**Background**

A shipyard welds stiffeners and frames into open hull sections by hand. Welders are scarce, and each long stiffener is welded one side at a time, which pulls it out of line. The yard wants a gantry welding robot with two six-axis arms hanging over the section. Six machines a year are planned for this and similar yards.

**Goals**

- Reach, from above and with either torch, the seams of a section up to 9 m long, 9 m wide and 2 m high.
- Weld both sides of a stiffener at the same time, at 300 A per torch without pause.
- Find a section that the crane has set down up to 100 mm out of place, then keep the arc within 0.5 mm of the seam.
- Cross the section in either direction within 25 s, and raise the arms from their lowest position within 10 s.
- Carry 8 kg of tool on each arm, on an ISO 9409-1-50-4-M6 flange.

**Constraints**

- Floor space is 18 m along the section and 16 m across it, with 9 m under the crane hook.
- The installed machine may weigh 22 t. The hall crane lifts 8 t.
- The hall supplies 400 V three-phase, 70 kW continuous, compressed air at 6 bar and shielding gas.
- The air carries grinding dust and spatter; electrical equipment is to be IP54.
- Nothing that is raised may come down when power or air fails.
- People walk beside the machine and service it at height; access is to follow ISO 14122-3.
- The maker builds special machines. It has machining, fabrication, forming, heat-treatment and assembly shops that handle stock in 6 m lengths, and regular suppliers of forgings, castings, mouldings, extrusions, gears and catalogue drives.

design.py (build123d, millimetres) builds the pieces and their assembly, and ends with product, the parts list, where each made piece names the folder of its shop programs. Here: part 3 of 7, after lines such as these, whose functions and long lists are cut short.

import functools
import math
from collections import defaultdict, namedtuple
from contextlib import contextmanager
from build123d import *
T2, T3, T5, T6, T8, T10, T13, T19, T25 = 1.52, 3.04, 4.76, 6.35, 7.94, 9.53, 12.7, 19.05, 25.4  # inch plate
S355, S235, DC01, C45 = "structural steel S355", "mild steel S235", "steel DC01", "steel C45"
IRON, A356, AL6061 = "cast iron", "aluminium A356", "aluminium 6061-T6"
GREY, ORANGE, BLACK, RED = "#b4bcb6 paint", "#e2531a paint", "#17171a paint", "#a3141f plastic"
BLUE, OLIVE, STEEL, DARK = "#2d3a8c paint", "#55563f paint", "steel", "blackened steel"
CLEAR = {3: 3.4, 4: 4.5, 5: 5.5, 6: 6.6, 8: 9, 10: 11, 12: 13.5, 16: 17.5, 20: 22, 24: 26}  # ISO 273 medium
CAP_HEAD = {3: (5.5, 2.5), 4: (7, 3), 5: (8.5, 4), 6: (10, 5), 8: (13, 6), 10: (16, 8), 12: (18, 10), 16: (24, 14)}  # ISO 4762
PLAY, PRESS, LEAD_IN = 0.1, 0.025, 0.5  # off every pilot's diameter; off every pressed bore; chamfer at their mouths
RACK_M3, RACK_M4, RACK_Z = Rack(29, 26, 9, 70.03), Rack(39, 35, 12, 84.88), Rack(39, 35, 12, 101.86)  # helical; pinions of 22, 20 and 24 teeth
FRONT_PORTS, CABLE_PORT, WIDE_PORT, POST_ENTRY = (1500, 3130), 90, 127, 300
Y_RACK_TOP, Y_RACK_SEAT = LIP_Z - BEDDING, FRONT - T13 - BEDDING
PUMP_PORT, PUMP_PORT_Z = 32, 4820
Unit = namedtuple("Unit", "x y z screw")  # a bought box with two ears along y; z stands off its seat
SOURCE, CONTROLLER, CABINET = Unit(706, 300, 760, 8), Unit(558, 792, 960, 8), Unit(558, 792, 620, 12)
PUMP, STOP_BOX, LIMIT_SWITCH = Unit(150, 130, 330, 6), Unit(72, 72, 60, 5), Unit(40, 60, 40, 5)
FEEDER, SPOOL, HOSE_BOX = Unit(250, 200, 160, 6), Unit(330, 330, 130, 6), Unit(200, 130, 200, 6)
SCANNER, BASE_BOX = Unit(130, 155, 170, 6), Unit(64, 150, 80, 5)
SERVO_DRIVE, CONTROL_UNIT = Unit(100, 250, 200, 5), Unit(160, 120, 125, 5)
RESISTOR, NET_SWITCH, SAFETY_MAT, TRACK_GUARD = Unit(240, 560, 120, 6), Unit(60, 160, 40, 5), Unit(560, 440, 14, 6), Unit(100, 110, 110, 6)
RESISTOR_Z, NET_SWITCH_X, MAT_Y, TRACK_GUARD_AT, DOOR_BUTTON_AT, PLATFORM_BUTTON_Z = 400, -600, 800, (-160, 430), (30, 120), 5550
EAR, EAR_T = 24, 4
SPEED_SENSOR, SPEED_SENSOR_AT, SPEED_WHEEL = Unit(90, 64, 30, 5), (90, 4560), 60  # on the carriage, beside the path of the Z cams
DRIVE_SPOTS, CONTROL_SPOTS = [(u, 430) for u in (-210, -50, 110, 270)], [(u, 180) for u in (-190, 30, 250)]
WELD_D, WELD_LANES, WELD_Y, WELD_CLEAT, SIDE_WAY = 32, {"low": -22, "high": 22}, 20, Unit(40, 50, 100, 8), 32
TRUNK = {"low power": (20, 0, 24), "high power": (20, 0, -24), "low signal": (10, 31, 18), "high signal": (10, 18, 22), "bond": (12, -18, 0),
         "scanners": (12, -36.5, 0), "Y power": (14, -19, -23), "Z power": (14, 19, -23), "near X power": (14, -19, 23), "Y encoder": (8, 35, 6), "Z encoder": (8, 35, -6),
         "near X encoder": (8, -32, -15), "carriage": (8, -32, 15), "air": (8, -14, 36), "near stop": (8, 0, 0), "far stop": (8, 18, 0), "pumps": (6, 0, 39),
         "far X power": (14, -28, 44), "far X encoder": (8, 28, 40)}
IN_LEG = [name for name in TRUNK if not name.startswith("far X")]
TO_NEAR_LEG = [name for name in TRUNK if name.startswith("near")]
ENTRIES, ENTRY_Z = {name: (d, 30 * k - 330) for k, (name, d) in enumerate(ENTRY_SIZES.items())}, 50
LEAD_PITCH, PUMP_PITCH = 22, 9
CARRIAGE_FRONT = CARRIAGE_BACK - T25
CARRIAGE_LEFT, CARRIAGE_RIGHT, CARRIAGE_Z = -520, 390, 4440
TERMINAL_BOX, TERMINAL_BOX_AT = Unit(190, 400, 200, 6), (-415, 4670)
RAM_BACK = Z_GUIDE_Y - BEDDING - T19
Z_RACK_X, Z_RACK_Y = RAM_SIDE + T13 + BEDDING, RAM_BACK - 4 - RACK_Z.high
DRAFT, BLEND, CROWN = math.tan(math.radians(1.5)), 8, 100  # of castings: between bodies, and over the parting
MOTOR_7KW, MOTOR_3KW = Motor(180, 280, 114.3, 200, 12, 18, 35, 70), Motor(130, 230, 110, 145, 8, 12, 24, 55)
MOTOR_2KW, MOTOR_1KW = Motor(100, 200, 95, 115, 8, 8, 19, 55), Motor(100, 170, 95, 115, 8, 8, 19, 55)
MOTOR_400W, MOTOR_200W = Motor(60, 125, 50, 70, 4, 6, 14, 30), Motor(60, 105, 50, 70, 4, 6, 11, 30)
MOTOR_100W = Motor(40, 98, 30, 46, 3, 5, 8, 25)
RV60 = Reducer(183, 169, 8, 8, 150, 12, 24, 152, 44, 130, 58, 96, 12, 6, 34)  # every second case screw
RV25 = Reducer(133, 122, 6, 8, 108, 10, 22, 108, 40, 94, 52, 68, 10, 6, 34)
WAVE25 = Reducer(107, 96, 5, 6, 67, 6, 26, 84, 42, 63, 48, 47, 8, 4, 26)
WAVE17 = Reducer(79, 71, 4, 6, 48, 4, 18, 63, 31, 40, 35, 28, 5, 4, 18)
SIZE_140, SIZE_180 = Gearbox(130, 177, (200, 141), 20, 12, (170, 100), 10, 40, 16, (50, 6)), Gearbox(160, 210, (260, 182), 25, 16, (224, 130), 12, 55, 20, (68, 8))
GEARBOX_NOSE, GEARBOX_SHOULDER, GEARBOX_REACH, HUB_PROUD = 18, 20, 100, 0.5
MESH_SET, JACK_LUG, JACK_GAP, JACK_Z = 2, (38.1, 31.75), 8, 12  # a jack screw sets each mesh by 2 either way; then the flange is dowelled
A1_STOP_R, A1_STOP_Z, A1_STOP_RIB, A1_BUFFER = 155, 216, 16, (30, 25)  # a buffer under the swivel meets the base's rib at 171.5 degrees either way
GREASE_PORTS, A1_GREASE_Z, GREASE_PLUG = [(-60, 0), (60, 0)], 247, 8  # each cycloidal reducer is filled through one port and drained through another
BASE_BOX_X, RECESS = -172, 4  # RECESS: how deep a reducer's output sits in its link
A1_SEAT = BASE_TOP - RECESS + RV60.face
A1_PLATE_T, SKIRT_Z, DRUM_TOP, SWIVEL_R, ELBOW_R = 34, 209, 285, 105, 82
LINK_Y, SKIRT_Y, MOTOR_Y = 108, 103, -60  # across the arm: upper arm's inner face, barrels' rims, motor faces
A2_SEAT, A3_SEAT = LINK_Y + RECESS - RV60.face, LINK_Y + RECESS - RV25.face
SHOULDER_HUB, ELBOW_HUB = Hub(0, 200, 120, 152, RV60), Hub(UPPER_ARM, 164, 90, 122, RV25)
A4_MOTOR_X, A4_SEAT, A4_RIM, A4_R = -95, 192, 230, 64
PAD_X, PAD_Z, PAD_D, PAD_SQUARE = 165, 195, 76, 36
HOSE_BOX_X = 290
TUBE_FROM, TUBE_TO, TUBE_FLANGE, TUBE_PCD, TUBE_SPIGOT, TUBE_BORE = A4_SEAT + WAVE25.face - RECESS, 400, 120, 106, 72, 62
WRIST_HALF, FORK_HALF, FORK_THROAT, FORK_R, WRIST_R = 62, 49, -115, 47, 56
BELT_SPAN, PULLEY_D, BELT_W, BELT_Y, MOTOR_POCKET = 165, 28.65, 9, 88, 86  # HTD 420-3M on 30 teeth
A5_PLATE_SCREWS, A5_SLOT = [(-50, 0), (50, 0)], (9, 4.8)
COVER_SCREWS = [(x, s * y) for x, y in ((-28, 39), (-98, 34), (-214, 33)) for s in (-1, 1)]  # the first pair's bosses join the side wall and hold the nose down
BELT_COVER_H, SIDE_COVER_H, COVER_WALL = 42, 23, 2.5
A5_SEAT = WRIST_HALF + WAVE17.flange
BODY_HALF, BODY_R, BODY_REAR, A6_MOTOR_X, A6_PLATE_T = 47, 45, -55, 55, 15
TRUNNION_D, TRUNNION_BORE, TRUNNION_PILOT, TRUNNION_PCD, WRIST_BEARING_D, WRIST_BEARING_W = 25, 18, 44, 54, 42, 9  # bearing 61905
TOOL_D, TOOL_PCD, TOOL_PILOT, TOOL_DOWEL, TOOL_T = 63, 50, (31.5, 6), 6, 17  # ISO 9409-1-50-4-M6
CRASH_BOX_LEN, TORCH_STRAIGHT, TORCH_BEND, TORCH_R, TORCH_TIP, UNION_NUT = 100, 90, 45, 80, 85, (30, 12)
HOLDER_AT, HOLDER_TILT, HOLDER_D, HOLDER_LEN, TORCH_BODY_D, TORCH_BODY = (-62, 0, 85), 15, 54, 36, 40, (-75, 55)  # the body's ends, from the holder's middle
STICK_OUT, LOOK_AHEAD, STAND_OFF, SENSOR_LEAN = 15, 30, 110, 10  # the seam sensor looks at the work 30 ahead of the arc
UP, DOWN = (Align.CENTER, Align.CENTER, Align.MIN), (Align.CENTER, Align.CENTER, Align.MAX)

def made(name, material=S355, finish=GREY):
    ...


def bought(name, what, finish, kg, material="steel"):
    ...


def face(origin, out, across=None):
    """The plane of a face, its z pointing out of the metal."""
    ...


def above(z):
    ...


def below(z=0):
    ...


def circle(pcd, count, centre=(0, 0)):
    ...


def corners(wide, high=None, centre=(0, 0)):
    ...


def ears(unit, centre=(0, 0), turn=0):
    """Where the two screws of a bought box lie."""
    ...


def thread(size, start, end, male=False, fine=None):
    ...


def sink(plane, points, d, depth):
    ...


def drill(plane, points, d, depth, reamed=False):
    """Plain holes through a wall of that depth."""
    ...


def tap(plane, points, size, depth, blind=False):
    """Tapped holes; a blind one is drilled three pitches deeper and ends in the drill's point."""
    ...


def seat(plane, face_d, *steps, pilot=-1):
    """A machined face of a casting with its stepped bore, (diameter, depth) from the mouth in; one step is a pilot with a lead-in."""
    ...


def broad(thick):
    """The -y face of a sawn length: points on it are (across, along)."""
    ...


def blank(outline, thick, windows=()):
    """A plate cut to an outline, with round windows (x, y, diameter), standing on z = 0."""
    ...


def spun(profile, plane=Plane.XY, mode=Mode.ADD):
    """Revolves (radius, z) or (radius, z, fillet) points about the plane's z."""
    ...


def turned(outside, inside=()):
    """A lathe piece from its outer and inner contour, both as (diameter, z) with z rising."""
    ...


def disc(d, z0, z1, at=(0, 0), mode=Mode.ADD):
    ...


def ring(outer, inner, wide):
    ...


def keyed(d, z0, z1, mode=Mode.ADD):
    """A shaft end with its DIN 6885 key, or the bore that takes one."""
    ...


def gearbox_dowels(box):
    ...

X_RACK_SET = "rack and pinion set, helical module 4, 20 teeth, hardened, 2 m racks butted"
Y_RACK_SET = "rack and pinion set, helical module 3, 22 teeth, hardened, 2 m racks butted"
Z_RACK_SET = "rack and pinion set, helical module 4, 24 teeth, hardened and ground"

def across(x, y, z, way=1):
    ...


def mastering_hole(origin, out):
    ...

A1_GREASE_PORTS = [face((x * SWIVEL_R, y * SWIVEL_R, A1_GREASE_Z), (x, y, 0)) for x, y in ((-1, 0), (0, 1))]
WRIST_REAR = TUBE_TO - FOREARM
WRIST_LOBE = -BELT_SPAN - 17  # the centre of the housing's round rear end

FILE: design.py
def wrist_outline(inset=0.0):
    """The wrist housing seen along A5: two circles and their tangents."""
    lean = math.asin((WRIST_R - FORK_R) / -WRIST_LOBE)
    s, c, a, b = math.sin(lean), math.cos(lean), FORK_R - inset, WRIST_R - inset
    with BuildSketch(mode=Mode.PRIVATE) as outline:
        with BuildLine():
            nose = ThreePointArc((a * s, -a * c), (a, 0), (a * s, a * c))
            tail = ThreePointArc((WRIST_LOBE + b * s, b * c), (WRIST_LOBE - b, 0), (WRIST_LOBE + b * s, -b * c))
            Line(nose @ 1, tail @ 0)
            Line(tail @ 1, nose @ 0)
        make_face()
    return outline.sketch


@functools.cache
def wrist_housing_skin():
    """x along the forearm, z along A5 toward the belt."""
    with BuildPart() as part:
        side = wrist_outline(WRIST_HALF * DRAFT)
        loft([Pos(0, 0, -WRIST_HALF) * side, wrist_outline(), Pos(0, 0, WRIST_HALF) * side], ruled=True)
        spun([(0, WRIST_REAR), (TUBE_FLANGE / 2, WRIST_REAR), (TUBE_FLANGE / 2, WRIST_REAR + 20, 6), (51, WRIST_REAR + 34, 20), (50, WRIST_LOBE), (0, WRIST_LOBE)], face((0, 0, 0), (1, 0, 0)))
        fillet(part.edges(Select.NEW), BLEND / 2)
    return part.part


@functools.cache
def fork_gap():
    with BuildPart() as part:
        with BuildSketch():
            with Locations((FORK_THROAT - 1, 0)):
                Rectangle(FORK_R + 25 - FORK_THROAT, 2 * WRIST_R + 40, align=(Align.MIN, Align.CENTER))
        extrude(amount=FORK_HALF, both=True, taper=1.5)
        fillet(part.edges().filter_by(Axis.Y).filter_by(lambda e: e.center().X < 0 and abs(e.center().Z) > 1), 6)
    return part.part


@functools.cache
def wrist_housing_room():
    gap = fork_gap()
    with BuildPart() as part:
        add(gap)
        disc(MOTOR_POCKET, -WRIST_HALF, WRIST_HALF, (-BELT_SPAN, 0))
        spun([(0, WRIST_REAR), (TUBE_SPIGOT / 2 - 3, WRIST_REAR), (TUBE_SPIGOT / 2 - 3, -BELT_SPAN), (0, -BELT_SPAN)], face((0, 0, 0), (1, 0, 0)))
    return part.part


@made("Wrist housing", A356, ORANGE)
def make_wrist_housing():
    skin, room, cheek = wrist_housing_skin(), wrist_housing_room(), WRIST_HALF - FORK_HALF
    with BuildPart() as part:
        add(skin)
        add(room, mode=Mode.SUBTRACT)
        for way, bore in ((1, WAVE17.body), (-1, TRUNNION_PILOT)):
            side = face((0, 0, way * WRIST_HALF), (0, 0, way))
            seat(face(((FORK_R + WRIST_REAR) / 2, 0, way * WRIST_HALF), (0, 0, way)), (FORK_R - WRIST_REAR, 2 * WRIST_R))
            seat(side, 0, (bore, cheek + 4))
            tap(side, COVER_SCREWS, 4, 8, blind=True)
        tap(above(WRIST_HALF), circle(WAVE17.pcd, WAVE17.count), WAVE17.screw, cheek)
        tap(above(WRIST_HALF), [(x - BELT_SPAN, y) for x, y in A5_PLATE_SCREWS], 4, 8, blind=True)
        tap(below(-WRIST_HALF), circle(TRUNNION_PCD, 4), 4, cheek)
        rear = face((WRIST_REAR, 0, 0), (-1, 0, 0))
        seat(rear, TUBE_FLANGE, (TUBE_SPIGOT, 5))
        tap(rear, circle(TUBE_PCD, 4), 6, 12, blind=True)
        mastering_hole((0, 1.5 - FORK_R, -(WRIST_HALF + FORK_HALF) / 2), (0, -1, 0))
    return part.part


BODY_MOUTH, BODY_FLOOR = A6_MOTOR_X + 4, 35  # the heads of the A5 output screws bear on the floor


@functools.cache
def wrist_body_skin():
    """x along A6, y along A5."""
    with BuildPart() as part:
        spun([(0, BODY_REAR - 3), (38, BODY_REAR, 16), (40, 25, 40), (BODY_R, 42, 20), (BODY_R, BODY_MOUTH), (0, BODY_MOUTH)], face((0, 0, 0), (1, 0, 0), (0, 0, 1)))
        spun([(0, -BODY_HALF), (28, -BODY_HALF), (28, BODY_HALF), (0, BODY_HALF)], across(0, 0, 0))
        fillet(part.edges(Select.NEW), BLEND / 2)
    return part.part


@functools.cache
def wrist_body_room():
    with BuildPart() as part:
        spun([(0, BODY_REAR + 7), (30, BODY_REAR + 7, 8), (30, A6_MOTOR_X + 3), (0, A6_MOTOR_X + 3)], face((0, 0, 0), (1, 0, 0), (0, 0, 1)))
        spun([(0, 0), (16, 0), (16, BODY_FLOOR - 2.5), (0, BODY_FLOOR - 2.5)], across(0, 0, 0))
    return part.part


@made("Wrist body", A356, ORANGE)
def make_wrist_body():
    skin, room, output = wrist_body_skin(), wrist_body_room(), A5_SEAT - WAVE17.face
    with BuildPart() as part:
        add(skin)
        add(room, mode=Mode.SUBTRACT)
        mouth = face((BODY_MOUTH, 0, 0), (1, 0, 0))
        seat(mouth, 2 * BODY_R, (WAVE17.d, BODY_MOUTH - A6_MOTOR_X))
        tap(mouth.offset(A6_MOTOR_X - BODY_MOUTH), circle(WAVE17.pcd, WAVE17.count), WAVE17.screw, 9, blind=True)
        seat(across(0, -BODY_HALF, 0, -1), 56, (WRIST_BEARING_D - PRESS / 2, WRIST_BEARING_W), (38, BODY_HALF + BODY_FLOOR), pilot=0)
        seat(across(0, BODY_HALF, 0), 56, (WAVE17.out, BODY_HALF - output))
        drill(across(0, output, 0), circle(WAVE17.out_pcd, WAVE17.out_count), CLEAR[WAVE17.out_screw], output - BODY_FLOOR)
        mastering_hole((A6_MOTOR_X - 4, 0, BODY_R), (0, 0, 1))
    return part.part


# ================================================================ turned, cut and printed pieces of the arms
def motor_plate(size, motor, thick, grease_ways=()):
    """Motor on z = 0, reducer on the other face."""
    d, c = size.d - PLAY, LEAD_IN
    with BuildPart() as part:
        turned([(d - 2 * c, 0), (d, c), (d, thick - c), (d - 2 * c, thick)],
               [(motor.pilot + 2 * c, 0), (motor.pilot, c), (motor.pilot, thick - size.back - 1), (size.spigot, thick - size.back - 1), (size.spigot, thick - c), (size.spigot + 2 * c, thick)])
        drill(below(), circle(size.pcd, size.count), CLEAR[size.screw], thick)
        tap(below(), circle(motor.pcd, 4), motor.screw, round(1.75 * motor.screw + 0.4), blind=True)
        for x, y, _ in grease_ways:
            drill(face((x * d / 2, -y * d / 2, A1_SEAT + thick - A1_GREASE_Z), (x, -y, 0)), [(0, 0)], 6, (d - motor.pilot) / 2 + 1)
    return part.part


@made("A1 motor plate", AL6061, "aluminium")
def make_a1_motor_plate():
    return motor_plate(RV60, MOTOR_2KW, A1_PLATE_T, [port.z_dir for port in A1_GREASE_PORTS])


@made("A6 motor plate", AL6061, "aluminium")
def make_a6_motor_plate():
    return motor_plate(WAVE17, MOTOR_100W, A6_PLATE_T)


CAP_T = 5


def hub_cap(hub):
    spigot = hub.mouth - 0.2
    with BuildPart() as part:
        turned([(spigot - 1, -4), (spigot, -3.5), (spigot, 0), (hub.cap, 0), (hub.cap, CAP_T - 2), (hub.cap - 4, CAP_T)])
        drill(above(CAP_T), circle((hub.cap + hub.mouth) / 2, 4), CLEAR[4], CAP_T)
    return part.part


@made("Shoulder cap", AL6061, ORANGE)
def make_shoulder_cap():
    return hub_cap(SHOULDER_HUB)


@made("Elbow cap", AL6061, ORANGE)
def make_elbow_cap():
    return hub_cap(ELBOW_HUB)


TUBE_D, TUBE_FLOOR, TUBE_FLANGE_T = 94, 17, 10


@made("Forearm tube", AL6061, ORANGE)
def make_forearm_tube():
    long, spigot = TUBE_TO - TUBE_FROM, TUBE_SPIGOT - PLAY
    with BuildPart() as part:
        turned([(TUBE_D - 2, 0), (TUBE_D, 1), (TUBE_D, long - TUBE_FLANGE_T), (TUBE_FLANGE, long - TUBE_FLANGE_T),
                (TUBE_FLANGE, long), (spigot, long), (spigot, long + 3.5), (spigot - 1, long + 4)],
               [(WAVE25.out + 1, 0), (WAVE25.out, LEAD_IN), (WAVE25.out, RECESS), (33, RECESS), (33, TUBE_FLOOR), (TUBE_BORE, TUBE_FLOOR), (TUBE_BORE, long + 4)])
        drill(below(RECESS), circle(WAVE25.out_pcd, WAVE25.out_count), CLEAR[WAVE25.out_screw], TUBE_FLOOR - RECESS)
        drill(above(long), circle(TUBE_PCD, 4), CLEAR[6], TUBE_FLANGE_T)
        mastering_hole((0, -TUBE_D / 2, 10), (0, -1, 0))
    return part.part


TRUNNION_T = 4


@made("Wrist trunnion", C45, STEEL)
def make_wrist_trunnion():
    cheek, shoulder, pilot = WRIST_HALF - FORK_HALF - 1, WRIST_HALF - BODY_HALF, TRUNNION_PILOT - PLAY
    tip = shoulder + WRIST_BEARING_W
    with BuildPart() as part:
        turned([(64, -TRUNNION_T), (65, LEAD_IN - TRUNNION_T), (65, 0), (pilot, 0), (pilot, cheek - LEAD_IN), (pilot - 1, cheek), (TRUNNION_D + 4, cheek), (TRUNNION_D + 4, shoulder),
                (TRUNNION_D + PRESS / 2, shoulder), (TRUNNION_D + PRESS / 2, tip - LEAD_IN), (TRUNNION_D - 1, tip)],
               [(TRUNNION_BORE + 6, -TRUNNION_T), (TRUNNION_BORE, 4 - TRUNNION_T), (TRUNNION_BORE, tip - 3), (TRUNNION_BORE + 3, tip)])
        drill(below(-TRUNNION_T), circle(TRUNNION_PCD, 4), CLEAR[4], TRUNNION_T)
    return part.part


TOOL_RECESS, TOOL_FLOOR, TOOL_COUNTERBORE = 2, 6, 9.525


@made("Tool flange", C45, STEEL)
def make_tool_flange():
    d, (pilot, deep) = TOOL_D - 0.03, TOOL_PILOT
    with BuildPart() as part:
        turned([(d - 1, 0), (d, LEAD_IN), (d, TOOL_T - LEAD_IN), (d - 1, TOOL_T)],
               [(WAVE17.out + 1, 0), (WAVE17.out, LEAD_IN), (WAVE17.out, TOOL_RECESS), (16, TOOL_RECESS), (16, TOOL_T - deep), (pilot, TOOL_T - deep),
                (pilot, TOOL_T - LEAD_IN), (pilot + 1, TOOL_T)])
        sink(above(TOOL_T), circle(WAVE17.out_pcd, WAVE17.out_count), TOOL_COUNTERBORE, TOOL_T - TOOL_FLOOR)
        drill(above(TOOL_T), [(TOOL_PCD / 2, 0)], TOOL_DOWEL, TOOL_T)
        drill(below(TOOL_RECESS), circle(WAVE17.out_pcd, WAVE17.out_count), CLEAR[WAVE17.out_screw], TOOL_FLOOR - TOOL_RECESS)
        tap(above(TOOL_T), circle(TOOL_PCD, 4), 6, TOOL_T)
        mastering_hole((0, d / 2, TOOL_T / 2), (0, 1, 0))
    return part.part


COVER_FLOOR, WRIST_SOCKET_X, WRIST_SOCKET_D, WRIST_SOCKETS = 4, -185, 32, 13.5
COVER_EDGE, SEAL_LINE, SEAL_STRIP, SEAL_GROOVE = 1.7, 4.3, (3, 4), (3.1, 2.5)  # in from the housing's outline; the sponge strip is squeezed to the groove's depth


def wrist_cover(high, opening=0):
    """A dished lid with sunk screws."""
    with BuildPart() as part:
        extrude(wrist_outline(COVER_EDGE), high)
        fillet(part.edges().group_by(Axis.Z)[-1], 12)
        with BuildPart(mode=Mode.SUBTRACT) as hollow:
            extrude(Pos(0, 0, COVER_FLOOR) * wrist_outline(COVER_EDGE + COVER_WALL), high - COVER_FLOOR - COVER_WALL)
            fillet(hollow.edges().group_by(Axis.Z)[-1], 12 - COVER_WALL)
            extrude(wrist_outline(2 * SEAL_LINE - COVER_EDGE), COVER_FLOOR)
            sink(above(high), COVER_SCREWS, 13, high)
        with BuildPart(mode=Mode.SUBTRACT):
            extrude(wrist_outline(SEAL_LINE - SEAL_GROOVE[0] / 2), SEAL_GROOVE[1])
            extrude(wrist_outline(SEAL_LINE + SEAL_GROOVE[0] / 2), SEAL_GROOVE[1], mode=Mode.SUBTRACT)
        sink(above(high), COVER_SCREWS, 8.5, high - COVER_FLOOR)
        sink(above(COVER_FLOOR), COVER_SCREWS, CLEAR[4], COVER_FLOOR)
        if opening:
            sink(above(high), [(WRIST_SOCKET_X, 0)], opening, COVER_WALL)
    return part.part


@bought("Cover seal", "closed-cell EPDM sponge strip 3 x 4, ASTM D1056 2A1, 661 long, ends bonded", "black rubber", 0.001, "foam")
def make_cover_seal():
    wide, high = SEAL_STRIP
    with BuildPart() as part:
        extrude(wrist_outline(SEAL_LINE - wide / 2), high / 2, both=True)
        extrude(wrist_outline(SEAL_LINE + wide / 2), high / 2, both=True, mode=Mode.SUBTRACT)
    return part.part


@made("Belt cover", "PA12", ORANGE)
def make_belt_cover():
    return wrist_cover(BELT_COVER_H)


@made("Cable cover", "PA12", ORANGE)
def make_cable_cover():
    return wrist_cover(SIDE_COVER_H, WRIST_SOCKET_D + 0.6)


@made("Hose box plate", S235, GREY)
def make_hose_box_plate():
    x0, x1, wide = PAD_X - 35, HOSE_BOX_X + HOSE_BOX.x / 2, HOSE_BOX.y / 2 + EAR + 4
    with BuildPart() as part:
        blank([(x0, -35), (x0 + 110, -wide), (x1, -wide), (x1, wide), (x0 + 110, wide), (x0, 35)], T6,
              [(HOSE_BOX_X, 0, 100), *[(*p, CLEAR[6]) for p in corners(PAD_SQUARE, centre=(PAD_X, 0))]])
        tap(above(T6), ears(HOSE_BOX, (HOSE_BOX_X, 0)), HOSE_BOX.screw, T6)
    return part.part


# ================================================================ motors and gearing, to catalogue sizes
SOCKETS = (0.66, 0.9)  # power and encoder, as shares of a motor's length
FLYING_LEADS, LEAD_OUTLET = (MOTOR_200W, MOTOR_100W), 55  # these have no sockets: their two leads leave 55 behind the flange and end in keyed plugs
CENTRE_SCREW = {8: (3, 10, 4), 19: (6, 20, 8)}  # by shaft: the screw in its DIN 332 centre hole, the screw's length, and what it clamps


def socket_reach(motor):
    return motor.frame / 2 + (20 if motor.frame > 60 else 7)


def servo_case(motor):
    """Flange on z = 0; stator, brake and encoder cap behind it; power and encoder sockets toward -x."""
    f, cap = motor.frame, 0.82 * motor.long
    with BuildPart() as part:
        with BuildSketch():
            RectangleRounded(f, f, f / 10)
        extrude(amount=-motor.flange)
        with BuildSketch() as stator:
            Rectangle(f, f)
            chamfer(stator.vertices(), f - (motor.pcd / 2 - CAP_HEAD[motor.screw][0] / 2 - 1) * math.sqrt(2))
        extrude(amount=-cap)
        spun([(0, -motor.long), (0.42 * f, -motor.long, f / 12), (0.42 * f, -cap), (0, -cap)])
        disc(motor.pilot - PLAY, 0, 3)
        if motor in FLYING_LEADS:
            block((-f / 2, 0, -LEAD_OUTLET), (f / 4, 18, 16))
        else:
            with Locations(*[face((0, 0, -k * motor.long), (-1, 0, 0)) for k in SOCKETS]):
                Cylinder(min(f / 9, 13), socket_reach(motor), align=UP)
        sink(Plane.XY, circle(motor.pcd, 4), CLEAR[motor.screw], motor.flange)
        disc(motor.shaft + 1.1, 3, -cap, mode=Mode.SUBTRACT)
        disc(f / 2 + 1, -motor.flange - 4.9, -0.55 * motor.long - 0.1, mode=Mode.SUBTRACT)
    return part.part


def servo_rotor(motor):
    with BuildPart() as part:
        disc(motor.shaft + 1, 5, 1 - 0.82 * motor.long)
        disc(motor.frame / 2, -motor.flange - 5, -0.55 * motor.long)
        keyed(motor.shaft, 5, motor.shaft_len)
        if motor.shaft in CENTRE_SCREW:
            size = CENTRE_SCREW[motor.shaft][0]
            tap(above(motor.shaft_len), [(0, 0)], size, 3 * size)
    return part.part


def servo(name, motor, rating, kg):
    """The case and the rotor of one bought motor."""
    what = f"AC servo motor {rating}, flange {motor.frame}, 24 V brake, multi-turn absolute encoder, shaft seal" + ", flying leads with keyed plugs" * (motor in FLYING_LEADS)
    return (bought(f"{name} motor", what, BLACK, 0.78 * kg)(lambda: servo_case(motor)),
            bought(f"{name} rotor", what, STEEL, 0.22 * kg)(lambda: servo_rotor(motor)))


make_x_motor, make_x_rotor = servo("X", MOTOR_3KW, "400 V 3 kW 9.5 N m", 12)
make_y_motor, make_y_rotor = servo("Y", MOTOR_2KW, "400 V 2 kW 6.4 N m 3000 rpm", 6.5)
make_z_motor, make_z_rotor = servo("Z", MOTOR_7KW, "400 V 7.5 kW 35.8 N m 2000 rpm, brake 48 N m", 32)
make_shoulder_motor, make_shoulder_rotor = servo("Shoulder", MOTOR_2KW, "230 V 2 kW 6.4 N m 5000 rpm", 6.5)
make_a3_motor, make_a3_rotor = servo("A3", MOTOR_1KW, "230 V 1 kW 3.2 N m", 4.6)
make_a4_motor, make_a4_rotor = servo("A4", MOTOR_400W, "230 V 400 W 1.27 N m", 1.7)
make_a5_motor, make_a5_rotor = servo("A5", MOTOR_200W, "230 V 200 W 0.64 N m", 1.3)
make_a6_motor, make_a6_rotor = servo("A6", MOTOR_100W, "230 V 100 W 0.32 N m", 0.65)


def gearbox_case(box, motor):
    """Output flange on z = 0, the motor's adapter at the far end."""
    with BuildPart() as part:
        with BuildSketch():
            RectangleRounded(*box.flange, 10)
            with Locations(*corners(*box.screws)):
                SlotCenterToCenter(2 * MESH_SET, CLEAR[box.screw], rotation=90, mode=Mode.SUBTRACT)
        extrude(amount=-box.flange_t)
        disc(box.body, GEARBOX_NOSE, -box.long)
        with BuildSketch(above(-box.long)):
            RectangleRounded(max(motor.frame, 104), max(motor.frame, 104), 10)
        extrude(amount=30)
        sink(Plane.XY, gearbox_dowels(box), box.dowel, box.flange_t)
        tap(below(-box.long), circle(motor.pcd, 4), motor.screw, 22)
        disc(box.shaft + 10.1, GEARBOX_NOSE, -20, mode=Mode.SUBTRACT)
        disc(box.body - 29, -19.9, -80.1, mode=Mode.SUBTRACT)
        disc(56.1, -80, -box.long, mode=Mode.SUBTRACT)
        disc(motor.pilot, 4 - box.long, -box.long, mode=Mode.SUBTRACT)
    return part.part


def gearbox_input(box, motor):
    with BuildPart() as part:
        disc(56, -80.5, 5 - box.long)
        keyed(motor.shaft, 5 - box.long, motor.shaft_len + 1 - box.long, Mode.SUBTRACT)
    return part.part


def gearbox_output(box):
    with BuildPart() as part:
        disc(box.body - 30, -20, -80)
        disc(box.shaft + 10, -20, GEARBOX_SHOULDER)
        keyed(box.shaft, GEARBOX_SHOULDER, GEARBOX_REACH)
        tap(above(GEARBOX_REACH), [(0, 0)], box.end_screw, 2 * box.end_screw + 4)
    return part.part


def gearbox(name, box, motor, rating, kg):
    what = f"planetary gearbox, two stages, {RATIO[name]}:1, {rating}, slotted rack-drive flange"
    return (bought(f"{name} gearbox", what, "#33363a paint", 0.68 * kg)(lambda: gearbox_case(box, motor)),
            bought(f"{name} gearbox input", what, STEEL, 0.05 * kg)(lambda: gearbox_input(box, motor)),
            bought(f"{name} gearbox output", what, STEEL, 0.27 * kg)(lambda: gearbox_output(box)))


RATIO = {"X": 25, "Y": 20, "Z": 35, 1: 121, 2: 121, 3: 108, 4: 50, 5: 50, 6: 50}
RATING_140, RATING_180 = "size 140, 950 N m, tapered roller bearings for 18 kN", "size 180, 1900 N m, tapered roller bearings for 40 kN"
make_x_gearbox, make_x_gearbox_input, make_x_gearbox_output = gearbox("X", SIZE_140, MOTOR_3KW, RATING_140, 19.5)
make_y_gearbox, make_y_gearbox_input, make_y_gearbox_output = gearbox("Y", SIZE_140, MOTOR_2KW, RATING_140, 19.5)
make_z_gearbox, make_z_gearbox_input, make_z_gearbox_output = gearbox("Z", SIZE_180, MOTOR_7KW, RATING_180, 38)


def pinion(size, box, end):
    """Its teeth end that far from the gearbox's flange; a washer in its counterbore draws it against the shaft's shoulder."""
    with BuildPart() as part:
        disc(box.washer[0] + 4, GEARBOX_SHOULDER, end)
        disc(size.pinion, end - size.wide, end)
        keyed(box.shaft, GEARBOX_SHOULDER, end, Mode.SUBTRACT)
        disc(box.washer[0] + 1, GEARBOX_REACH + HUB_PROUD, end, mode=Mode.SUBTRACT)
    return part.part


@bought("X pinion", X_RACK_SET, STEEL, 1.7)
def make_x_pinion():
    return pinion(RACK_M4, SIZE_140, 112)


@bought("Y pinion", Y_RACK_SET, STEEL, 1)
def make_y_pinion():
    return pinion(RACK_M3, SIZE_140, Y_RACK_SEAT - CARRIAGE_FRONT)


@bought("Z pinion", Z_RACK_SET, STEEL, 2.3)
def make_z_pinion():
    return pinion(RACK_Z, SIZE_180, CARRIAGE_RIGHT + T25 - Z_RACK_X)


def pinion_washer(box):
    (d, thick), bore = box.washer, box.end_screw + 1
    with BuildPart() as part:
        turned([(d - 1, 0), (d, LEAD_IN), (d, thick - LEAD_IN), (d - 1, thick)], [(bore, 0), (bore, thick)])
    return part.part


@made("Pinion washer", C45, STEEL)
def make_pinion_washer():
    return pinion_washer(SIZE_140)


@made("Z pinion washer", C45, STEEL)
def make_z_pinion_washer():
    return pinion_washer(SIZE_180)


def seal_seat(size):
    """Bore and outer end of the lip seal in a cycloidal reducer's nose."""
    return size.body - 5, size.face - RECESS - 2


def reducer_case(size, own_shaft):
    with BuildPart() as part:
        disc(size.d - PLAY, 0, size.flange)
        disc(size.spigot - PLAY, -size.back, 0)
        disc(size.body - PLAY, size.flange, size.body_end)
        if size in (RV60, RV25):
            bore, nose = seal_seat(size)
            disc(size.body - PLAY, size.body_end, nose)
            disc(bore, size.body_end, nose, mode=Mode.SUBTRACT)
        disc(size.out, -size.back, size.body_end, mode=Mode.SUBTRACT)
        disc(size.out + 10.1, size.flange - 4.05, size.body_end - 4.95, mode=Mode.SUBTRACT)  # the main bearing's race
        if own_shaft:  # the cover that holds the input shaft's bearing
            disc(size.out, -size.back, -2.1)
            disc(size.bore + 0.1, -size.back, -2.1, mode=Mode.SUBTRACT)
        sink(above(size.flange), circle(size.pcd, size.count), CLEAR[size.screw], size.flange)
    return part.part


def reducer_seal(size):
    (bore, nose), lip = seal_seat(size), (size.out - PLAY) / 2 - 0.2
    with BuildPart() as part:
        spun([(lip + 1.5, size.body_end), (bore / 2, size.body_end), (bore / 2, nose), (lip + 1.5, nose), (lip, size.body_end + 2)])
    return part.part


def reducer_output(size, key_way):
    """key_way: the hole by which the input's screw is reached."""
    with BuildPart() as part:
        disc(size.out - PLAY, 2, size.face)
        disc(size.out + 10, size.flange - 4, size.body_end - 5)
        disc(size.bore + 0.1, 2, size.face - 13.9, mode=Mode.SUBTRACT)
        if key_way:
            disc(key_way, 2, size.face, mode=Mode.SUBTRACT)
        tap(above(size.face), circle(size.out_pcd, size.out_count), size.out_screw, 1.5 * size.out_screw + 4)
    return part.part


def on_motor(size, motor, distance):
    """The input gear or wave generator: keyed on the motor's shaft, and drawn against the shaft's end by a sunk screw."""
    (screw, _, clamped), end, top = CENTRE_SCREW[motor.shaft], motor.shaft_len - distance, size.face - 14
    with BuildPart() as part:
        disc(size.bore, 6 - distance, top)
        keyed(motor.shaft, 6 - distance, end, Mode.SUBTRACT)
        disc(CLEAR[screw], end, top, mode=Mode.SUBTRACT)
        disc(CAP_HEAD[screw][0] + 1, end + clamped, top, mode=Mode.SUBTRACT)
    return part.part


PULLEY_TOP = BELT_Y + BELT_W + 2


def input_shaft(size, d, start, shoulder):
    """A wave generator on a shaft that runs in the reducer's own bearings."""
    with BuildPart() as part:
        disc(size.bore, shoulder, size.face - 14)
        disc(size.bore + 8, -2, 1.9)
        keyed(d, start, shoulder)
    return part.part


def reducer(n, size, what, kg, draw_input, key_way=0):
    """Case, output and input of the bought reducer of one axis; a cycloidal one has its lip seal too."""
    what = f"{what}, {RATIO[n]}:1, sealed, for A{n}"
    parts = [bought(f"A{n} reducer case", what, DARK, 0.405 * kg)(lambda: reducer_case(size, own_shaft=not key_way)),
             bought(f"A{n} reducer output", what, STEEL, 0.55 * kg)(lambda: reducer_output(size, key_way)),
             bought(f"A{n} reducer input", what, STEEL, 0.045 * kg)(draw_input)]
    if size in (RV60, RV25):
        parts.append(bought(f"A{n} reducer seal", what, "black rubber", 0.003 * kg, "rubber NBR")(lambda: reducer_seal(size)))
    return parts


CYCLOID, WAVE = "cycloidal reducer with angular contact main bearings and output lip seal", "strain wave reducer with crossed roller bearing"
JAW_HUB, JAW = (30, 22), (8, 6, 11)  # a hub's diameter and length; a jaw's radial depth, width and length
A4_INPUT_END = A4_SEAT - 8 - JAW_HUB[1]
A4_SHAFT_FROM, A4_SHAFT_TO = A4_MOTOR_X + MOTOR_400W.shaft_len, A4_INPUT_END - JAW[2] - 1
ARM_REDUCERS = {1: reducer(1, RV60, f"RV-60N {CYCLOID}", 9.5, lambda: on_motor(RV60, MOTOR_2KW, A1_PLATE_T), 11),
                2: reducer(2, RV60, f"RV-60N {CYCLOID}", 9.8, lambda: on_motor(RV60, MOTOR_2KW, A2_SEAT - MOTOR_Y), 11),
                3: reducer(3, RV25, f"RV-25N {CYCLOID}", 4.6, lambda: on_motor(RV25, MOTOR_1KW, A3_SEAT - MOTOR_Y), 11),
                4: reducer(4, WAVE25, f"size 25 {WAVE} and input shaft", 1.6, lambda: input_shaft(WAVE25, MOTOR_400W.shaft, A4_INPUT_END - A4_SEAT, -8)),
                5: reducer(5, WAVE17, f"size 17 {WAVE} and input shaft", 0.75, lambda: input_shaft(WAVE17, MOTOR_200W.shaft, A5_SEAT - PULLEY_TOP, A5_SEAT - BELT_Y + 2)),
                6: reducer(6, WAVE17, f"size 17 {WAVE}", 0.68, lambda: on_motor(WAVE17, MOTOR_100W, A6_PLATE_T), CLEAR[6])}
make_a1_reducer_case, make_a1_reducer_output, make_a1_reducer_input, make_a1_reducer_seal = ARM_REDUCERS[1]
make_a2_reducer_case, make_a2_reducer_output, make_a2_reducer_input, make_a2_reducer_seal = ARM_REDUCERS[2]
make_a3_reducer_case, make_a3_reducer_output, make_a3_reducer_input, make_a3_reducer_seal = ARM_REDUCERS[3]
make_a4_reducer_case, make_a4_reducer_output, make_a4_reducer_input = ARM_REDUCERS[4]
make_a5_reducer_case, make_a5_reducer_output, make_a5_reducer_input = ARM_REDUCERS[5]
make_a6_reducer_case, make_a6_reducer_output, make_a6_reducer_input = ARM_REDUCERS[6]


@bought("A4 shaft", "keyed shaft 14 h7 with DIN 6885 keys, cut to length", STEEL, 0.35)
def make_a4_shaft():
    with BuildPart() as part:
        keyed(MOTOR_400W.shaft, 0, A4_SHAFT_TO - A4_SHAFT_FROM)
    return part.part


@bought("A4 coupling", "rigid clamp coupling 14 x 14, keyed", STEEL, 0.18)
def make_a4_coupling():
    with BuildPart() as part:
        disc(30, 5, 55)
        keyed(MOTOR_400W.shaft, 5, 55, Mode.SUBTRACT)
    return part.part


@bought("A4 jaw hub", "clamp hub of a plug-in elastomer jaw coupling, size 14, keyed bore 14, pointed jaws", "aluminium", 0.035, "aluminium")
def make_a4_jaw_hub():
    deep, wide, long = JAW
    with BuildPart() as part:
        disc(JAW_HUB[0], -JAW_HUB[1], 0)
        keyed(MOTOR_400W.shaft, -JAW_HUB[1], 0, Mode.SUBTRACT)
        with PolarLocations((JAW_HUB[0] - deep) / 2 - 0.5, 3, 60):
            Box(*JAW, align=UP)
        chamfer(part.edges().group_by(Axis.Z)[-1].filter_by(lambda edge: edge.length > wide + 1), wide / 2 - 0.5)
    return part.part


@bought("A4 spider hub", "clamp hub and 92 Shore A spider of a plug-in elastomer jaw coupling, size 14, keyed bore 14", "aluminium", 0.045, "aluminium")
def make_a4_spider_hub():  # it takes 0.3 of offset and 1 degree; hub and spider are one solid
    deep, wide, long = JAW
    with BuildPart() as part:
        disc(JAW_HUB[0], -long, JAW_HUB[1])
        keyed(MOTOR_400W.shaft, 0, JAW_HUB[1], Mode.SUBTRACT)
        with PolarLocations((JAW_HUB[0] - deep) / 2, 3, 60):
            Box(deep + 2, wide + PLAY, long, align=DOWN, mode=Mode.SUBTRACT)
    return part.part


@bought("A1 buffer", "polyurethane stop bush 30 x 25 on a steel sleeve, bore 16", "#8a7d3c plastic", 0.04, "polyurethane")
def make_a1_buffer():
    return ring(A1_BUFFER[0], 16.2, A1_BUFFER[1])


def pulley(hub_from):
    """z as across the wrist; teeth not drawn."""
    with BuildPart() as part:
        disc(20, hub_from, PULLEY_TOP)
        disc(PULLEY_D, BELT_Y - 1, PULLEY_TOP)
        disc(PULLEY_D + 5, BELT_Y - 1.5, BELT_Y - 0.5)
        disc(PULLEY_D + 5, PULLEY_TOP - 1.5, PULLEY_TOP - 0.5)
        keyed(MOTOR_200W.shaft, hub_from, PULLEY_TOP, Mode.SUBTRACT)
    return part.part


@bought("Motor pulley", "HTD 3M pulley, 30 teeth, long clamp hub, keyed bore 11", "aluminium", 0.035, "aluminium")
def make_motor_pulley():
    return pulley(WRIST_HALF + 5)

@bought("Wrist pulley", "HTD 3M pulley, 30 teeth, clamp hub, keyed bore 11", "aluminium", 0.025, "aluminium")
def make_wrist_pulley():
    return pulley(BELT_Y - 2)


@bought("Wrist belt", "toothed belt HTD 420-3M-9", "black rubber", 0.012, "rubber")
def make_wrist_belt():
    with BuildPart() as part:
        with BuildSketch():
            SlotCenterToCenter(BELT_SPAN, PULLEY_D + 4)
            SlotCenterToCenter(BELT_SPAN, PULLEY_D, mode=Mode.SUBTRACT)
        extrude(amount=BELT_W)
    return part.part


@made("A5 motor plate", S235, DARK)
def make_a5_motor_plate():  # its slots set the belt's tension
    half = [(60, -9), (60, 9), (32, 33), (-32, 33)]
    with BuildPart() as part:
        blank(half + [(-x, -y) for x, y in half], T6, [(0, 0, MOTOR_200W.pilot + 0.5)])
        with BuildSketch():
            with Locations(*A5_PLATE_SCREWS):
                SlotOverall(*A5_SLOT)
        extrude(amount=T6, mode=Mode.SUBTRACT)
        tap(above(T6), circle(MOTOR_200W.pcd, 4), MOTOR_200W.screw, T6)
    return part.part


WRIST_BEARING = "ball bearing 61905-2RS, 25 x 42 x 9"


@bought("Wrist bearing inner", WRIST_BEARING, STEEL, 0.018)
def make_wrist_bearing_inner():
    return ring(32, TRUNNION_D, WRIST_BEARING_W)


@bought("Wrist bearing outer", WRIST_BEARING, STEEL, 0.027)
def make_wrist_bearing_outer():
    return ring(WRIST_BEARING_D, 32.2, WRIST_BEARING_W)


# ================================================================ welding gear, sensors, cabinets
SEAM_SENSOR, CRASH_FLANGE, CRASH_BLOCK, SENSOR_SCREWS = Unit(75, 36, 44, 4), 8, 44, [(0, 60), (0, 90)]
# frames on the tool flange: the wire runs straight through the torch's body, along z of HOLDER
HOLDER = Pos(HOLDER_AT) * Rot(0, HOLDER_TILT, 0)
HOLDER_SCREW = face((-HOLDER_D / 2 - 6, 10, 0), (0, 1, 0))
NECK = HOLDER * Pos(0, 0, TORCH_BODY[1])
TORCH_END = Pos(-TORCH_R, 0, TORCH_STRAIGHT) * Rot(0, -TORCH_BEND, 0) * Pos(TORCH_R, 0, 0)
ARC = NECK * TORCH_END * Pos(0, 0, TORCH_TIP + STICK_OUT)
SENSOR_SEAT = ARC * Pos(LOOK_AHEAD, 0, 0) * Rot(0, -SENSOR_LEAN, 0) * face((0, -CRASH_BLOCK / 2, -STAND_OFF - SEAM_SENSOR.x / 2), (0, 1, 0), (0, 0, 1)).location


@bought("Torch mount", "torch collision mount with 24 V switch, insulating flange and keyed clamp holder, ISO 9409-1-50-4-M6", "#3a3a3c plastic", 1, "aluminium")
def make_torch_mount():
    with BuildPart() as holder:
        disc(HOLDER_D, -HOLDER_LEN / 2, HOLDER_LEN / 2)
        block((-HOLDER_D / 2, 0, 0), (28, 20, 20))
        block((HOLDER_D / 2 + 8, 0, 0), (34, 20, 30))
        keyed(TORCH_BODY_D, -HOLDER_LEN / 2, HOLDER_LEN / 2, Mode.SUBTRACT)
        block((-HOLDER_D / 2, 0, 0), (30, 2, HOLDER_LEN), Mode.SUBTRACT)
        sink(HOLDER_SCREW, [(0, 0)], CLEAR[6], 10)
    with BuildPart() as part:
        disc(TOOL_D + 5, -3, CRASH_FLANGE)
        disc(TOOL_D + 0.05, -3, 0, mode=Mode.SUBTRACT)
        disc(TOOL_DOWEL - 0.05, -8, 0, (TOOL_PCD / 2, 0))
        disc(38, CRASH_FLANGE, CRASH_BOX_LEN)
        with BuildSketch(above(CRASH_BOX_LEN)) as head:
            Rectangle(CRASH_BLOCK, CRASH_BLOCK)
            chamfer(head.vertices(), 16)
        extrude(amount=-54)
        add(HOLDER * holder.part)
        sink(above(CRASH_FLANGE), circle(TOOL_PCD, 4), CLEAR[6], CRASH_FLANGE)
        tap(Plane(HOLDER * HOLDER_SCREW.offset(-11).location), [(0, 0)], 6, 9)
        tap(broad(CRASH_BLOCK), SENSOR_SCREWS, 5, 14)
    return part.part


MIG_TORCH = "water-cooled robot MIG torch 500 A, wire 1.2: body with axial hose inlet, and keyed 45 degree neck under a union nut"


@bought("Torch body", MIG_TORCH, "black plastic", 0.55, "brass")
def make_torch_body():
    (rear, front), (d, deep), collar = TORCH_BODY, UNION_NUT, HOLDER_LEN / 2
    with BuildPart() as part:
        spun([(0, rear), (14, rear), (16, rear + 15), (16, collar), (23, collar), (23, collar + 12), (17, collar + 18), (17, front - deep), (d / 2, front - deep), (d / 2, front), (0, front)])
        thread(d, (0, 0, front - deep), (0, 0, front), male=True, fine=1.5)
        keyed(TORCH_BODY_D, rear + 15, collar)
        keyed(19, front - 20, front, Mode.SUBTRACT)
    return part.part


@bought("Torch", MIG_TORCH, "chrome", 0.65, "copper")
def make_torch():  # the union nut is one solid with the neck
    d, deep = UNION_NUT
    with BuildPart() as part:
        spun([(0, 0), (d / 2, 0), (d / 2, 2 - deep), (18, 2 - deep), (18, 25), (9, 40), (9, TORCH_STRAIGHT), (0, TORCH_STRAIGHT)])
        keyed(19, -20, 0)
        thread(d, (0, 0, 2 - deep), (0, 0, 0), fine=1.5)
        with BuildSketch(above(TORCH_STRAIGHT)):
            Circle(9)
        revolve(axis=Axis((-TORCH_R, 0, TORCH_STRAIGHT), (0, -1, 0)), revolution_arc=TORCH_BEND)
        spun([(0, 0), (9, 0), (9, 12), (13, 14), (13, TORCH_TIP - 25), (9, TORCH_TIP), (7.5, TORCH_TIP), (7.5, TORCH_TIP - 20), (3, TORCH_TIP - 20),
              (3, TORCH_TIP), (0, TORCH_TIP)], Plane(TORCH_END))
    return part.part


@made("Sensor bracket", AL6061, BLACK)
def make_sensor_bracket():
    def on_seat(x, y):
        spot = (SENSOR_SEAT * Pos(x, y)).position
        return round(spot.X, 2), round(spot.Z, 2)

    (_, low), (_, high), end = *SENSOR_SCREWS, SEAM_SENSOR.y / 2 + EAR
    with BuildPart() as part:
        blank([(-12, low - 12), (12, low - 12), (14, high + 20), on_seat(-45, 0), on_seat(-10, end), on_seat(10, end), on_seat(10, -end), on_seat(-35, -end), (-12, high + 20)], T10)
        drill(above(T10), SENSOR_SCREWS, CLEAR[5], T10)
        tap(above(T10), [on_seat(*p) for p in ears(SEAM_SENSOR)], SEAM_SENSOR.screw, T10)
    return part.part


def eared(unit):
    """The mounting strap of a bought box."""
    Box(min(unit.x, 60) - 10, unit.y + 2 * EAR, EAR_T, align=UP)
    sink(above(EAR_T), ears(unit), CLEAR[unit.screw], EAR_T)


def casing(unit, r, high=None):
    with BuildPart(mode=Mode.PRIVATE) as box:
        Box(unit.x, unit.y, high or unit.z, align=UP)
        fillet(box.edges().filter_by_position(Axis.Z, 1, unit.z), r)
    add(box.part)
    eared(unit)


def block(centre, size, mode=Mode.ADD):
    with Locations(centre):
        Box(*size, mode=mode)


def plain_unit(unit, r):
    with BuildPart() as part:
        casing(unit, r)
        block((0, 0, unit.z), (0.5 * unit.x, 0.5 * unit.y, 3), Mode.SUBTRACT)
    return part.part


@bought("Seam sensor", "laser seam tracking sensor 24 V 8 W, Ethernet, stand-off 110", "#55585c paint", 0.4, "aluminium")
def make_seam_sensor():
    with BuildPart() as part:
        casing(SEAM_SENSOR, 4)
        block((SEAM_SENSOR.x / 2, 0, SEAM_SENSOR.z / 2), (4, 24, 30), Mode.SUBTRACT)  # its window
    return part.part


@bought("Hose box", "torch hose split box with wire drive, 60 V", RED, 4.5, "ABS")
def make_hose_box():
    with BuildPart() as part:
        casing(HOSE_BOX, 22)
        with Locations(face((0, 0, 120), (1, 0, 0))):
            Cylinder(24, HOSE_BOX.x + 40)
        for s in (-1, 1):
            block((-40, s * HOSE_BOX.y / 2, 105), (100, 6, 130), Mode.SUBTRACT)
    return part.part


@bought("Wire feeder", "reel wire feeder 60 V 100 W with display, wire 1.2", RED, 6, "ABS")
def make_wire_feeder():
    return plain_unit(FEEDER, 35)


@bought("Wire spool", "spool case with 15 kg D300 spool of welding wire", "#25242e plastic", 18, "ABS")
def make_wire_spool():
    with BuildPart() as part:
        spun([(0, 0), (SPOOL.x / 2, 0), (SPOOL.x / 2, SPOOL.z - 15, 25), (110, SPOOL.z - 15), (104, SPOOL.z), (0, SPOOL.z)])
        eared(SPOOL)
    return part.part


@bought("Base connector", "connector box with keyed Han 24 motor and M23 encoder sockets", BLACK, 0.9, "aluminium")
def make_base_connector():
    with BuildPart() as part:
        casing(BASE_BOX, 5)
        with Locations(*[face((-BASE_BOX.x / 2, y, 45), (-1, 0, 0)) for y in (-35, 35)]):
            Cylinder(17, 14, align=UP)
    return part.part


LASER_SCANNER = "2D laser scanner LMS511 with hood, 24 V 22 W, Ethernet"


@bought("Scanner", LASER_SCANNER, BLUE, 3.7, "aluminium")
def make_scanner():
    with BuildPart() as part:
        casing(SCANNER, 8)
        block((15, 0, SCANNER.z), (65, 100, 3), Mode.SUBTRACT)
        for s in (-1, 1):
            block((15, s * SCANNER.y / 2, 110), (70, 3, 80), Mode.SUBTRACT)
    return part.part


HOOD, HOOD_RIBS = ((76, 80, 0), (84, 100, 75), (96, 160, 175), (90, 140, 225), (72, 95, 255)), 20  # half sizes along and across the beam, depth


@bought("Scanner hood", LASER_SCANNER, "#2c2c30 plastic", 0.9, "ABS")
def make_scanner_hood():
    with BuildPart() as part:
        for wall, rib, mode in ((0, 4, Mode.ADD), (8, 0, Mode.SUBTRACT)):
            for a, b, z in HOOD:
                with BuildSketch(above(max(z, wall))):
                    Polygon(*[(x * (a - wall - k % 2 * rib), y * (b - wall - k % 2 * rib)) for k, (x, y) in enumerate(circle(2, 2 * HOOD_RIBS))], align=None)
            loft(ruled=True, mode=mode)
        disc(110, 0, 70)
    return part.part


@bought("Scanner switch", "Ethernet switch 24 V 5 W, IP67, five M12 ports that pass the 24 V on", "#3a3d42 plastic", 0.4, "PA6")
def make_scanner_switch():
    return plain_unit(NET_SWITCH, 4)


GREASE_PUMP = "central lubrication pump 24 V 30 W with 2 l reservoir"


@bought("Lubricator", GREASE_PUMP, "black plastic", 4, "PA6")
def make_lubricator():
    with BuildPart() as part:
        casing(PUMP, 12, PUMP.z / 2)
    return part.part


@bought("Grease reservoir", GREASE_PUMP, "#b5b56a plastic", 2.2, "PA6")
def make_grease_reservoir():
    with BuildPart() as part:
        spun([(0, PUMP.z / 2), (52, PUMP.z / 2), (66, PUMP.z / 2 + 20), (66, PUMP.z, 25), (0, PUMP.z)])
    return part.part


@bought("Welding source", "MIG/MAG welding source 400 V, 500 A at 40 % and 360 A at 100 % duty, with earth-current trip, on its water cooler", RED, 62)
def make_welding_source():
    with BuildPart() as part:
        casing(SOURCE, 40)
        block((-SOURCE.x / 2, 0, SOURCE.z - 120), (24, 200, 120), Mode.SUBTRACT)
        with Locations(face((12 - SOURCE.x / 2, -65, SOURCE.z - 120), (-1, 0, 0))):
            Cylinder(22, 16, align=UP)  # the dial beside the display
        for s in (-1, 1):  # handles
            block((0, s * 85, SOURCE.z + 15), (SOURCE.x - 120, 26, 40))
            block((0, s * 85, SOURCE.z + 9), (SOURCE.x - 220, 26, 18), Mode.SUBTRACT)
        for z in (*range(60, 220, 40), *range(320, 540, 40)):
            block((-SOURCE.x / 2, 0, z), (24, 190, 22), Mode.SUBTRACT)
        for s in (-1, 1):
            block((0, s * SOURCE.y / 2, 490), (SOURCE.x - 130, 10, 400), Mode.SUBTRACT)
            block((0, s * SOURCE.y / 2, 140), (SOURCE.x - 130, 10, 190), Mode.SUBTRACT)
    return part.part


ARM_CONTROLLER = "six-axis robot controller 400 V 7 kVA with 400/230 V transformer, 230 V servo drives, brake outputs and safe stop input"
DOOR_W, DOOR_T, DOOR_Y, STACK_SCREWS, SWITCH_ROD = 692, 18, -30, corners(400, 600), 10


@bought("Arm controller", ARM_CONTROLLER, "#2a2a2d paint", 135)
def make_arm_controller():
    with BuildPart() as part:
        casing(CONTROLLER, 8)
        tap(above(CONTROLLER.z), STACK_SCREWS, CABINET.screw, 22)
    return part.part


@bought("Controller door", ARM_CONTROLLER, ORANGE, 15)
def make_controller_door():
    with BuildPart() as part:
        block((-(CONTROLLER.x + DOOR_T) / 2, DOOR_Y, CONTROLLER.z / 2 + 20), (DOOR_T, DOOR_W, CONTROLLER.z - 60))
        with Locations(face((-CONTROLLER.x / 2 - DOOR_T, 200, 850), (-1, 0, 0))):
            Cylinder(35, 25, align=UP)
    return part.part


ENCLOSURE, CABINET_BACK, CABINET_WALL = "steel top cabinet 792 x 620 x 558 with mounting plate and gasketed door, IP54", 10, 5
CABINET_PANEL = face((CABINET.x / 2 - CABINET_BACK, 0, 0), (-1, 0, 0), (0, -1, 0))
CABINET_FRONT, DOOR_SCREWS = face((-CABINET.x / 2, DOOR_Y, CABINET.z / 2), (-1, 0, 0)), corners(DOOR_W - 60, CABINET.z - 30)
ENTRY_SLOT, VENT, VENT_X, VENT_Z = (740, 50), 176, -140, (150, 470)
RESISTOR_SEAT, DOOR_FACE = face((CABINET.x / 2, 0, RESISTOR_Z), (1, 0, 0), (0, 0, 1)), CABINET_FRONT.offset(DOOR_T)


@bought("Gantry cabinet", ENCLOSURE, "#2a2a2d paint", 45)
def make_gantry_cabinet():
    with BuildPart() as part:
        Box(CABINET.x, CABINET.y, CABINET.z, align=UP)
        block((0, 0, CABINET.z / 2), (CABINET.x - 2 * CABINET_BACK, CABINET.y - 2 * CABINET_WALL, CABINET.z - 2 * CABINET_WALL), Mode.SUBTRACT)
        block(CABINET_FRONT.origin, (2 * CABINET_BACK, DOOR_W - 50, CABINET.z - 56), Mode.SUBTRACT)
        for s, z in zip((-1, 1), VENT_Z):
            block((VENT_X, s * CABINET.y / 2, z), (VENT, 2 * CABINET_WALL, VENT), Mode.SUBTRACT)
        with BuildSketch(CABINET_PANEL):
            with Locations((0, ENTRY_Z)):
                SlotOverall(*ENTRY_SLOT)
        extrude(amount=-CABINET_BACK, mode=Mode.SUBTRACT)
        sink(above(CABINET_WALL), STACK_SCREWS, CLEAR[CABINET.screw], CABINET_WALL)
        tap(CABINET_FRONT, DOOR_SCREWS, 6, CABINET_BACK)
        tap(RESISTOR_SEAT, ears(RESISTOR), RESISTOR.screw, CABINET_BACK)
        tap(CABINET_PANEL, [p for spot in DRIVE_SPOTS for p in ears(SERVO_DRIVE, spot)] + [p for spot in CONTROL_SPOTS for p in ears(CONTROL_UNIT, spot)], 5, CABINET_BACK)
    return part.part


@bought("Cabinet door", ENCLOSURE, ORANGE, 8)
def make_cabinet_door():
    handle = CABINET_PANEL.offset(CABINET.x - CABINET_BACK).location * Pos(*CONTROL_SPOTS[2])
    with BuildPart() as part:
        block((-(CABINET.x + DOOR_T) / 2, DOOR_Y, CABINET.z / 2), (DOOR_T, DOOR_W, CABINET.z - 4))
        sink(DOOR_FACE, DOOR_SCREWS, CLEAR[6], DOOR_T)
        sink(DOOR_FACE, [DOOR_BUTTON_AT], 16, DOOR_T)
        tap(DOOR_FACE, ears(STOP_BOX, DOOR_BUTTON_AT), STOP_BOX.screw, DOOR_T)
        with Locations(handle):
            Cylinder(35, DOOR_T + 25, align=UP)  # the main switch's handle
            Box(SWITCH_ROD + 1, SWITCH_ROD + 1, DOOR_T, align=UP, mode=Mode.SUBTRACT)
    return part.part


def vent(deep):
    with BuildPart() as part:
        Box(VENT + 28, VENT + 28, 7, align=UP)
        Box(VENT, VENT, deep, align=DOWN)
        with Locations((0, 0, -CABINET_WALL)):
            Box(VENT + 1.2, 30, 4, align=DOWN)
        with Locations(*[(0, y, 7) for y in range(-75, 76, 25)]):
            Box(VENT - 10, 14, 8, mode=Mode.SUBTRACT)
    return part.part


@bought("Filter fan", "snap-in filter fan 24 V 12 W, 120 m3/h, IP54", "#2a2a2d plastic", 0.9, "ABS")
def make_filter_fan():
    return vent(90)


@bought("Outlet filter", "snap-in outlet filter, IP54", "#2a2a2d plastic", 0.3, "ABS")
def make_outlet_filter():
    return vent(24)


@bought("Servo drive", "servo drive 400 V 16 A, 48 A peak, with brake output, braking resistor and safe torque off", "#3a3d42 plastic", 4.5, "ABS")
def make_servo_drive():
    return plain_unit(SERVO_DRIVE, 4)


@bought("Z servo drive", "servo drive 400 V 24 A, 72 A peak, with brake output, chopper for an outside resistor and safe torque off", "#3a3d42 plastic", 5, "ABS")
def make_z_servo_drive():
    return plain_unit(SERVO_DRIVE, 4)


@bought("Braking resistor", "braking resistor 27 ohm, 2.5 kW, 10 kW for 12 s, in a touch guard, with thermal switch, IP54", "zinc steel", 7)
def make_braking_resistor():  # it takes the 4.8 kW and 32 kJ of the ram's full descent
    with BuildPart() as part:
        casing(RESISTOR, 6)
        for y in range(-240, 241, 40):
            block((0, y, RESISTOR.z), (RESISTOR.x, 16, 60), Mode.SUBTRACT)
    return part.part


@bought("Safety PLC", "motion and safety PLC 24 V 20 W with I/O and Ethernet switch", "#d6b520 plastic", 1.2, "ABS")
def make_safety_plc():
    return plain_unit(CONTROL_UNIT, 4)


@bought("Power supply", "power supply 400 V to 24 V 20 A, fused", "aluminium", 1.5, "aluminium")
def make_power_supply():
    return plain_unit(CONTROL_UNIT, 4)


@bought("Main contactor", "door-coupled main switch, branch fuses and safety contactor 400 V 125 A, with earth terminal", "#77797c plastic", 3.5, "ABS")
def make_main_contactor():
    with BuildPart() as part:
        casing(CONTROL_UNIT, 4)
        Box(SWITCH_ROD, SWITCH_ROD, CABINET.x, align=UP)
    return part.part


@bought("Stop button", "emergency stop button in a box, two channels, 24 V", "#d6b520 plastic", 0.25, "PC")
def make_stop_button():
    with BuildPart() as part:
        casing(STOP_BOX, 6)
        spun([(0, 0), (11, 0), (11, 16), (20, 16), (20, 30, 8), (0, 30)], above(STOP_BOX.z))
    return part.part


@bought("Track guard", "safety laser scanner 24 V 7 W, protective field 3 m, two safe outputs", "#d6b520 plastic", 1.2, "PC")
def make_track_guard():
    with BuildPart() as part:
        casing(TRACK_GUARD, 12)
        block((0, 0, TRACK_GUARD.z), (TRACK_GUARD.x, 30, 8), Mode.SUBTRACT)
    return part.part


@bought("Safety mat", "pressure-sensitive safety mat 24 V, four-wire, with non-slip tread, in an aluminium frame", "#2a2a2d plastic", 5, "aluminium")
def make_safety_mat():
    return plain_unit(SAFETY_MAT, 6)


@bought("Terminal box", "steel terminal box with 24 V field bus I/O, encoder input and a 3/2 quick-exhaust air valve that vents without power, IP65", GREY, 7)
def make_terminal_box():
    return plain_unit(TERMINAL_BOX, 6)


@bought("Speed sensor", "measuring-wheel encoder 24 V 2 W on a sprung arm, M12 plug, IP65", "#3a3d42 plastic", 0.9, "aluminium")
def make_speed_sensor():  # its wheel runs on the ram's back; wheel and arm are one solid, drawn just clear of the ram
    axle = CARRIAGE_FRONT - RAM_BACK - PLAY - SPEED_WHEEL / 2
    with BuildPart() as part:
        casing(SPEED_SENSOR, 4)
        block((-15, 0, (SPEED_SENSOR.z + axle) / 2), (40, 24, axle - SPEED_SENSOR.z + 10))
        for x, r, long in ((-40, 22, 60), (15, SPEED_WHEEL / 2, 20)):
            with Locations(face((x, 0, axle), (1, 0, 0))):
                Cylinder(r, long, align=UP)
    return part.part


@bought("Limit switch", "inductive limit switch 24 V, range 15, M12 plug", "#d6b520 plastic", 0.15, "PBT")
def make_limit_switch():
    return plain_unit(LIMIT_SWITCH, 3)


def gland(opening, wall, bores):
    """A split rubber insert that fills a round or oblong opening and grips each cable, (diameter, x, y), in a bore of its own."""
    with BuildPart() as part:
        for z, high, lip in ((0, 3, 6), (-wall, wall, 0), (-wall - 2, 2, 3)):
            with BuildSketch(above(z)):
                if isinstance(opening, tuple):
                    SlotOverall(opening[0] + lip, opening[1] + lip)
                else:
                    Circle((opening + lip) / 2)
            extrude(amount=high)
        for d, x, y in bores:
            sink(above(3), [(x, y)], d + 0.4, wall + 5)  # the lips that close on the cable are left off
    return part.part


GLAND = "split EPDM multi-cable gland with strain relief"
WELD_WAYS, SIDE_WAYS = [(WELD_D, u, 0) for u in WELD_LANES.values()], [(6, 0, s * SIDE_WAY) for s in (1, -1)]


@bought("Far post gland", f"{GLAND}, 90 hole, 17 ways, 9.5 wall", "black rubber", 0.06, "rubber")
def make_far_post_gland():
    return gland(CABLE_PORT, T10, [(d, v, u) for d, u, v in map(TRUNK.get, IN_LEG)])


@bought("Near post gland", f"{GLAND}, 90 hole, 2 ways", "black rubber", 0.11, "rubber")
def make_near_post_gland():
    return gland(CABLE_PORT, T10, [(TRUNK[name][0], k * LEAD_PITCH, 0) for k, name in enumerate(TO_NEAR_LEG[:2])])


@bought("Far girder gland", f"{GLAND}, 90 hole, 17 ways, 12.7 wall", "black rubber", 0.07, "rubber")
def make_far_girder_gland():
    return gland(CABLE_PORT, T13, map(TRUNK.get, IN_LEG))


@bought("Near girder gland", f"{GLAND}, 90 hole, 3 ways", "black rubber", 0.13, "rubber")
def make_near_girder_gland():
    return gland(CABLE_PORT, T13, [(d, -u, v) for d, u, v in map(TRUNK.get, TO_NEAR_LEG)])


@bought("Far front gland", f"{GLAND}, 90 hole, 4 ways", "black rubber", 0.08, "rubber")
def make_far_front_gland():
    return gland(CABLE_PORT, T10, WELD_WAYS + SIDE_WAYS)


@bought("Near front gland", f"{GLAND}, 90 hole, 2 ways of 6", "black rubber", 0.11, "rubber")
def make_near_front_gland():
    return gland(CABLE_PORT, T10, SIDE_WAYS)


@bought("Far landing gland", f"{GLAND}, 90 hole, 2 ways of 32 and 1 of 6", "black rubber", 0.1, "rubber")
def make_far_landing_gland():
    return gland(CABLE_PORT, T13, WELD_WAYS + SIDE_WAYS[:1])


@bought("Near landing gland", f"{GLAND}, 90 hole, 1 way", "black rubber", 0.13, "rubber")
def make_near_landing_gland():
    return gland(CABLE_PORT, T13, SIDE_WAYS[:1])


@bought("Edge grommet", "split EPDM edge grommet, 90 hole, 12.7 wall", "black rubber", 0.018, "rubber")
def make_edge_grommet():
    return gland(CABLE_PORT, T13, [(CABLE_PORT - 4.4, 0, 0)])


@bought("Pump gland", f"{GLAND}, 32 hole, 4 ways", "black rubber", 0.016, "rubber")
def make_pump_gland():
    return gland(PUMP_PORT, T13, [*[(6, k * PUMP_PITCH, 0) for k in (-1, 0, 1)], (6, 0, PUMP_PITCH)])
